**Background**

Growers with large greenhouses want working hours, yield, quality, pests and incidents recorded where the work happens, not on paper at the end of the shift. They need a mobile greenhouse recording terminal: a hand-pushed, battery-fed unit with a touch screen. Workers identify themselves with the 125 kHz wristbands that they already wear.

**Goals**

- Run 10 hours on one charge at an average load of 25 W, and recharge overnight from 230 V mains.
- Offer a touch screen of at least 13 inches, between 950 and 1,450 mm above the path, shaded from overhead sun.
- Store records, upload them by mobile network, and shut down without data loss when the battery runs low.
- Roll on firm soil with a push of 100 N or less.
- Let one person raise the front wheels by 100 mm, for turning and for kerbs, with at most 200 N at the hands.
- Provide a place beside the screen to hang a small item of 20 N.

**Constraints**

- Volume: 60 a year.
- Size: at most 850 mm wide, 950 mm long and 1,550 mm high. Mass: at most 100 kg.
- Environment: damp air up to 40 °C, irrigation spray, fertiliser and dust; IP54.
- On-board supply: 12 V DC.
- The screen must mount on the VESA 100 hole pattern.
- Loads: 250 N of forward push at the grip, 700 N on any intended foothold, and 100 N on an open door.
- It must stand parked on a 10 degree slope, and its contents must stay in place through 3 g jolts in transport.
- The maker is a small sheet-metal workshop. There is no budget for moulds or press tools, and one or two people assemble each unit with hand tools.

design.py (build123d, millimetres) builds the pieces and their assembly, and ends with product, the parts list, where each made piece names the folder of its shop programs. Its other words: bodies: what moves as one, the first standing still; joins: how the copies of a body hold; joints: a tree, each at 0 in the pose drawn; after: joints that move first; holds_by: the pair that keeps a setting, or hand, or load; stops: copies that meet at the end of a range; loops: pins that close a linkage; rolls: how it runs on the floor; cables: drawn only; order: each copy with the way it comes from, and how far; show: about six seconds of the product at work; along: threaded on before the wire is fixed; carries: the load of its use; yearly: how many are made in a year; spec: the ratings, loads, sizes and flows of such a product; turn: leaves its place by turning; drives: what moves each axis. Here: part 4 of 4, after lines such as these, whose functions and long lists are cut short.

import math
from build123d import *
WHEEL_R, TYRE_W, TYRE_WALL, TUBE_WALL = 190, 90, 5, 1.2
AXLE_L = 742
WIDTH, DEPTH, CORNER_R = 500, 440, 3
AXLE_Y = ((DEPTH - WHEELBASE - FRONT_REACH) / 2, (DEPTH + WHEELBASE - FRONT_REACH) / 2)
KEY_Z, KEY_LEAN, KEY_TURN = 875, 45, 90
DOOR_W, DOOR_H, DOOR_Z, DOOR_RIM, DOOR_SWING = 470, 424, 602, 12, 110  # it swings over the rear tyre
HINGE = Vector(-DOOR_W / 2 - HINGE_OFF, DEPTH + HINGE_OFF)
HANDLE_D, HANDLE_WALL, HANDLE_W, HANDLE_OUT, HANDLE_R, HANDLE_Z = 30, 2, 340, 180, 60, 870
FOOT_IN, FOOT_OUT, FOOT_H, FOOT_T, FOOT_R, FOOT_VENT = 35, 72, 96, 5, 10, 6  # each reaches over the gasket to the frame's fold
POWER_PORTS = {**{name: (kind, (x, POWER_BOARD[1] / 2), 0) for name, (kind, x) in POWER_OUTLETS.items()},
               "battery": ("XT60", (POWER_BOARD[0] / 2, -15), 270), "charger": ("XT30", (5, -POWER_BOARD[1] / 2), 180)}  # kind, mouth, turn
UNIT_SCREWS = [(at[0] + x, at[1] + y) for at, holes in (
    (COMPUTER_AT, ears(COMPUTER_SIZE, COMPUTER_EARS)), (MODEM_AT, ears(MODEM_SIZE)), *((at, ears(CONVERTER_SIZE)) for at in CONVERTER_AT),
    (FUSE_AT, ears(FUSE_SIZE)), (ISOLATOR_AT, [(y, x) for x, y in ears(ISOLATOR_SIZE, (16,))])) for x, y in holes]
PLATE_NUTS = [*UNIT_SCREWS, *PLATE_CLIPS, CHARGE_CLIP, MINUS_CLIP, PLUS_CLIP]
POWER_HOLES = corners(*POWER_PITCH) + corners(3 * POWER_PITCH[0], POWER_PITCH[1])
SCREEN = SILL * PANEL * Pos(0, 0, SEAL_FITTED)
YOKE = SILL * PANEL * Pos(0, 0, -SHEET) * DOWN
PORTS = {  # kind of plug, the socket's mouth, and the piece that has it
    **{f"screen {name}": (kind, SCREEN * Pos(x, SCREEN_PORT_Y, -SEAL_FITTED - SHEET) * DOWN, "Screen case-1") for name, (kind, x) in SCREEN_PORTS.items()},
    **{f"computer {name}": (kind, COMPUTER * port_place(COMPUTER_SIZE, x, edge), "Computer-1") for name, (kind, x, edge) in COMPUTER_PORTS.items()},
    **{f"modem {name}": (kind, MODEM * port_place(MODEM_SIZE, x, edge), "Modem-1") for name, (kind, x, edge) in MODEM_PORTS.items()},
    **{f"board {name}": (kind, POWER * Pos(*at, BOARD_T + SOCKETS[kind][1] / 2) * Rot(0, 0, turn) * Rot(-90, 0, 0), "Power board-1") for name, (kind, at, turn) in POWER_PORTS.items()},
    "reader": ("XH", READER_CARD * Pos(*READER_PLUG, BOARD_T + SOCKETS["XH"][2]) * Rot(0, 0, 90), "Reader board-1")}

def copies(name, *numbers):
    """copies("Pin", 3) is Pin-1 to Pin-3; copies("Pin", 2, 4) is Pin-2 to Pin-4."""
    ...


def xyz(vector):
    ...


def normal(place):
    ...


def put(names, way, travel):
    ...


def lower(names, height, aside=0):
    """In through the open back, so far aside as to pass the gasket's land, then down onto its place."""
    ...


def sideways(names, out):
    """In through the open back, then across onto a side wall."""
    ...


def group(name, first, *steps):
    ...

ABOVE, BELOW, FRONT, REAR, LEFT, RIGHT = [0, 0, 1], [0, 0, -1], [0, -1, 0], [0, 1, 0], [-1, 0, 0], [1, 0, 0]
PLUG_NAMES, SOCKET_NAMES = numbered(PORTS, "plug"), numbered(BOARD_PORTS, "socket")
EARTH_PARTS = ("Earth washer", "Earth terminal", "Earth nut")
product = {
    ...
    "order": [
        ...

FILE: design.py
        put("Grommet-1", RIGHT, 15), put("Reader seal-1", RIGHT, 20), put("@reader", RIGHT, 40), put(copies("Reader screw", 2), LEFT, 60), put(copies("Blanking plug", 2), LEFT, 15),
        {"put": ["Screen seal-1"], "path": [xyz(Vector(normal(SCREEN)) * 10), [0, -320, 0]]},
        put("Screen bracket-1", normal(YOKE), 40), put(copies("Bay stud nut", 4), normal(YOKE), 25),
        {"put": ["Screen case-1", "Screen glass-1", "Glass bed-1", "Screen lamp-1"], "path": [xyz(Vector(normal(SCREEN)) * 12), [0, -320, 0]]},
        put(copies("Screen screw", 4), normal(YOKE), 25),
        # Electronics, built and tried on the bench
        group("power card", "Power board-1", put([SOCKET_NAMES[f"board {name}"] for name in POWER_PORTS], REAR, 15)),
        group("electronics", "Electronics plate-1", put(copies("Plate clinch nut", len(PLATE_NUTS)) + copies("Standoff", len(POWER_HOLES)), FRONT, 20), put("@power card", REAR, 50),
              put(["Computer-1", "Modem-1", "Computer converter-1", "Screen converter-1", "Main fuse-1", *copies("Bundle clip", 2), *copies("Lead clip", 3)], REAR, 50),
              put(["Isolator-1", "Isolator knob-1"], REAR, 50), put(copies("Unit screw", len(UNIT_SCREWS)) + copies("Power board screw", len(POWER_HOLES)) + copies("Clip screw", 4, 8), REAR, 50)),
        put("@electronics", REAR, 450), put(copies("Plate washer", 4), REAR, 20), put(copies("Plate nut", 4), REAR, 20),
        sideways(copies("Cable clip", 2), 40), sideways(copies("Clip screw", 2), 40), sideways("Cable clip-3", -40), sideways("Clip screw-3", -40),
        *[put(copies(piece, *numbers), way, 60) for piece in EARTH_PARTS for numbers, way in (((1, 2), RIGHT), ((3, 4), LEFT))],
        *[put(PLUG_NAMES[name], normal(place), 12) for name, (_, place, _) in PORTS.items() if name != "reader"],
        # Mains fuse, charger and battery
        put(["Mains fuse-1", *copies("Lead clip", 4, 5)], LEFT, 60), put(copies("Mains screw", 4), LEFT, 60),
        group("charger", "Charger-1", *[put(name, FRONT, 20) for name in ("Earth washer-7", "Earth terminal-7", "Earth screw-1")]),
        lower(copies("Charger spacer", 4), 60, -30), lower("@charger", 45, -30), lower(copies("Charger nut", 4), 70, -30),
        lower("Battery mat-1", 60), lower("Battery-1", 60), put("Gas hose-1", BELOW, 170),
        lower(copies("Strap rod", 2), 200), lower(copies("Rod jam nut", 2), 200), lower("Battery strap-1", 30), lower(copies("Strap nut", 2), 25),
        lower(copies("Battery terminal", 2), 50), lower(copies("Post washer", 2), 50), lower(copies("Post bolt", 2), 50), lower("Post boot-1", 50),
        # Rear frame and door
        group("handle", "Handle-1", put(copies("Handle foot", 2), FRONT, 20)),
        group("header", "Header-1", put("Stay clinch nut-1", ABOVE, 10)),
        group("rail", "Door rail-1", put("Stay clinch nut-2", BELOW, 10)),
        group("chock tray", "Chock tray-1", put(copies("Tray clinch nut", 2), REAR, 10)),
        group("cover", "Cover-1", put(copies("Knob stud", 2, 3), FRONT, 20), put(copies("Cover knob", 2), REAR, 25)),
        group("door", "Door-1", put("Knob stud-1", FRONT, 20), put(["Clip stud-2", "Earth stud-6"], REAR, 20), put(copies("Hinge socket half", 2), LEFT, 20), put("@rail", FRONT, 40),
              put("Door gasket-1", FRONT, 50), put(["Door knob-1", "Vent-1"], REAR, 25), put(copies("Fan screw", 4), REAR, 55),
              put(["Fan frame-1", "Fan rotor-1"], FRONT, 50), put(["Fan guard-1", "Cable clip-5"], FRONT, 20), put([*copies("Fan nut", 4), "Clip nut-2"], FRONT, 20),
              *[put(f"{piece}-6", FRONT, 20) for piece in EARTH_PARTS],
              put("Stay-1", ABOVE, 15), put("Stay washer-2", ABOVE, 15), put("Stay wave washer-2", ABOVE, 15), put("Stay bush-2", ABOVE, 15), put("Pivot screw-1", ABOVE, 20)),
        group("back", "Rear frame-1", put(copies("Frame clinch nut", 3), RIGHT, 15), put(copies("Frame clinch nut", 4, 6), LEFT, 15), put(["Earth stud-5", "Clip stud-1"], REAR, 20),
              put(copies("Cover standoff", 8), FRONT, 10), put("@header", FRONT, 50), put(copies("Hinge pin half", 2), REAR, 20), put("@handle", REAR, 30),
              put("Edge strip-1", xyz(Vector(1, 0, 1).normalized()), 15), put(["Cover seal-1", "Vent-2"], REAR, 10),
              put(copies("Vent screw", 4), REAR, 20), put("Cable clip-4", FRONT, 20), put([*copies("Vent nut", 4), "Clip nut-1"], FRONT, 20),
              *[put(f"{piece}-5", FRONT, 20) for piece in EARTH_PARTS], put("@chock tray", REAR, 20), put(copies("Tray screw", 2), FRONT, 20),
              {**put("@door", ABOVE, 40), "turn": {"at": xyz(HINGE), "axis": ABOVE, "angle": 90}},
              put("Stay spacer-1", FRONT, 60), put("Stay washer-1", BELOW, 15), put("Stay wave washer-1", BELOW, 15), put("Stay bush-1", BELOW, 15),
              put("Guide screw-1", BELOW, 30),
              put(copies("Lock barrel", 2), REAR, 30), put(copies("Lock nut", 2), FRONT, 25), put(copies("Lock cam", 2), FRONT, 30),
              put("Antenna-1", REAR, 30), put("Antenna nut-1", FRONT, 25), put("Frame gasket-1", FRONT, 70)),
        # The back goes on dry and square to its gasket, which takes 130 N: the skirt's screws draw its foot in, and a push at the handle brings the lips onto the land
        put("@back", REAR, 180), put(copies("Frame screw", 7, 10), REAR, 20), put(copies("Frame screw", 3), LEFT, 15), put(copies("Frame screw", 4, 6), RIGHT, 15),
        put("@cover", REAR, 20), put(copies("Cover screw", 8), REAR, 20), put(copies("Filter mat", 2), REAR, 20), put(copies("Vent louvre", 2), REAR, 20),
        {"put": copies("Chock", 2), "path": [[0, 0, 45], [0, 120, 0]]},
    ],
    "show": [
        {"move": {"roll": 700}, "seconds": 2},
        {"move": {"key": KEY_TURN}, "seconds": 0.4}, {"move": {"key": 0}, "seconds": 0.3}, {"light": True, "seconds": 0.6},
        {"move": {"lower lock": 90, "upper lock": 90}, "seconds": 0.4}, {"move": {"door": DOOR_SWING, "fan": 1440}, "seconds": 1.2},
        {"move": {"door": 0, "fan": 2880}, "seconds": 1}, {"move": {"lower lock": 0, "upper lock": 0}, "seconds": 0.3},
        {"move": {"roll": 0}, "seconds": 1.5},
    ],
    # It rolls at about 80 N on soil. Against a chock or a sill it pivots on the free front wheels' axle, and the rear wheels lift at 856 N x 268 / 680 = 337 N.
    # For turning and for steps, a foot of 400 N on the tread and a pull of 166 N at the handle lift the front wheels; weight on the tread alone would need 1150 N.
    # The heels meet the ground at 21 degrees, before the balance at 27. Tilted, each rear wheel bears 630 N, which bends its axle with about 70 MPa at the bracket
    "carries": [{"on": ["Handle-1"], "newtons": 250, "way": FRONT}, {"on": ["Handle-1"], "newtons": 500}, {"on": ["Tread-1"], "newtons": 400}, {"on": ["Peg-1"], "newtons": 20}],
    "spec": {"grams": 78000, "size": [AXLE_L, WHEEL_R - AXLE_Y[0] + DEPTH + FOOT_T + HANDLE_OUT + HANDLE_D / 2, 1392], "volts": 12, "watts": 25, "run_hours": 10, "ip": 54,
             "loads": [{"on": "Handle-1", "newtons": 250, "way": FRONT}, {"on": "Tread-1", "newtons": 700, "way": BELOW}, {"joint": "door", "newtons": 100}],
             "mates": [["Screen bracket-1", "VESA 100"]]},
}
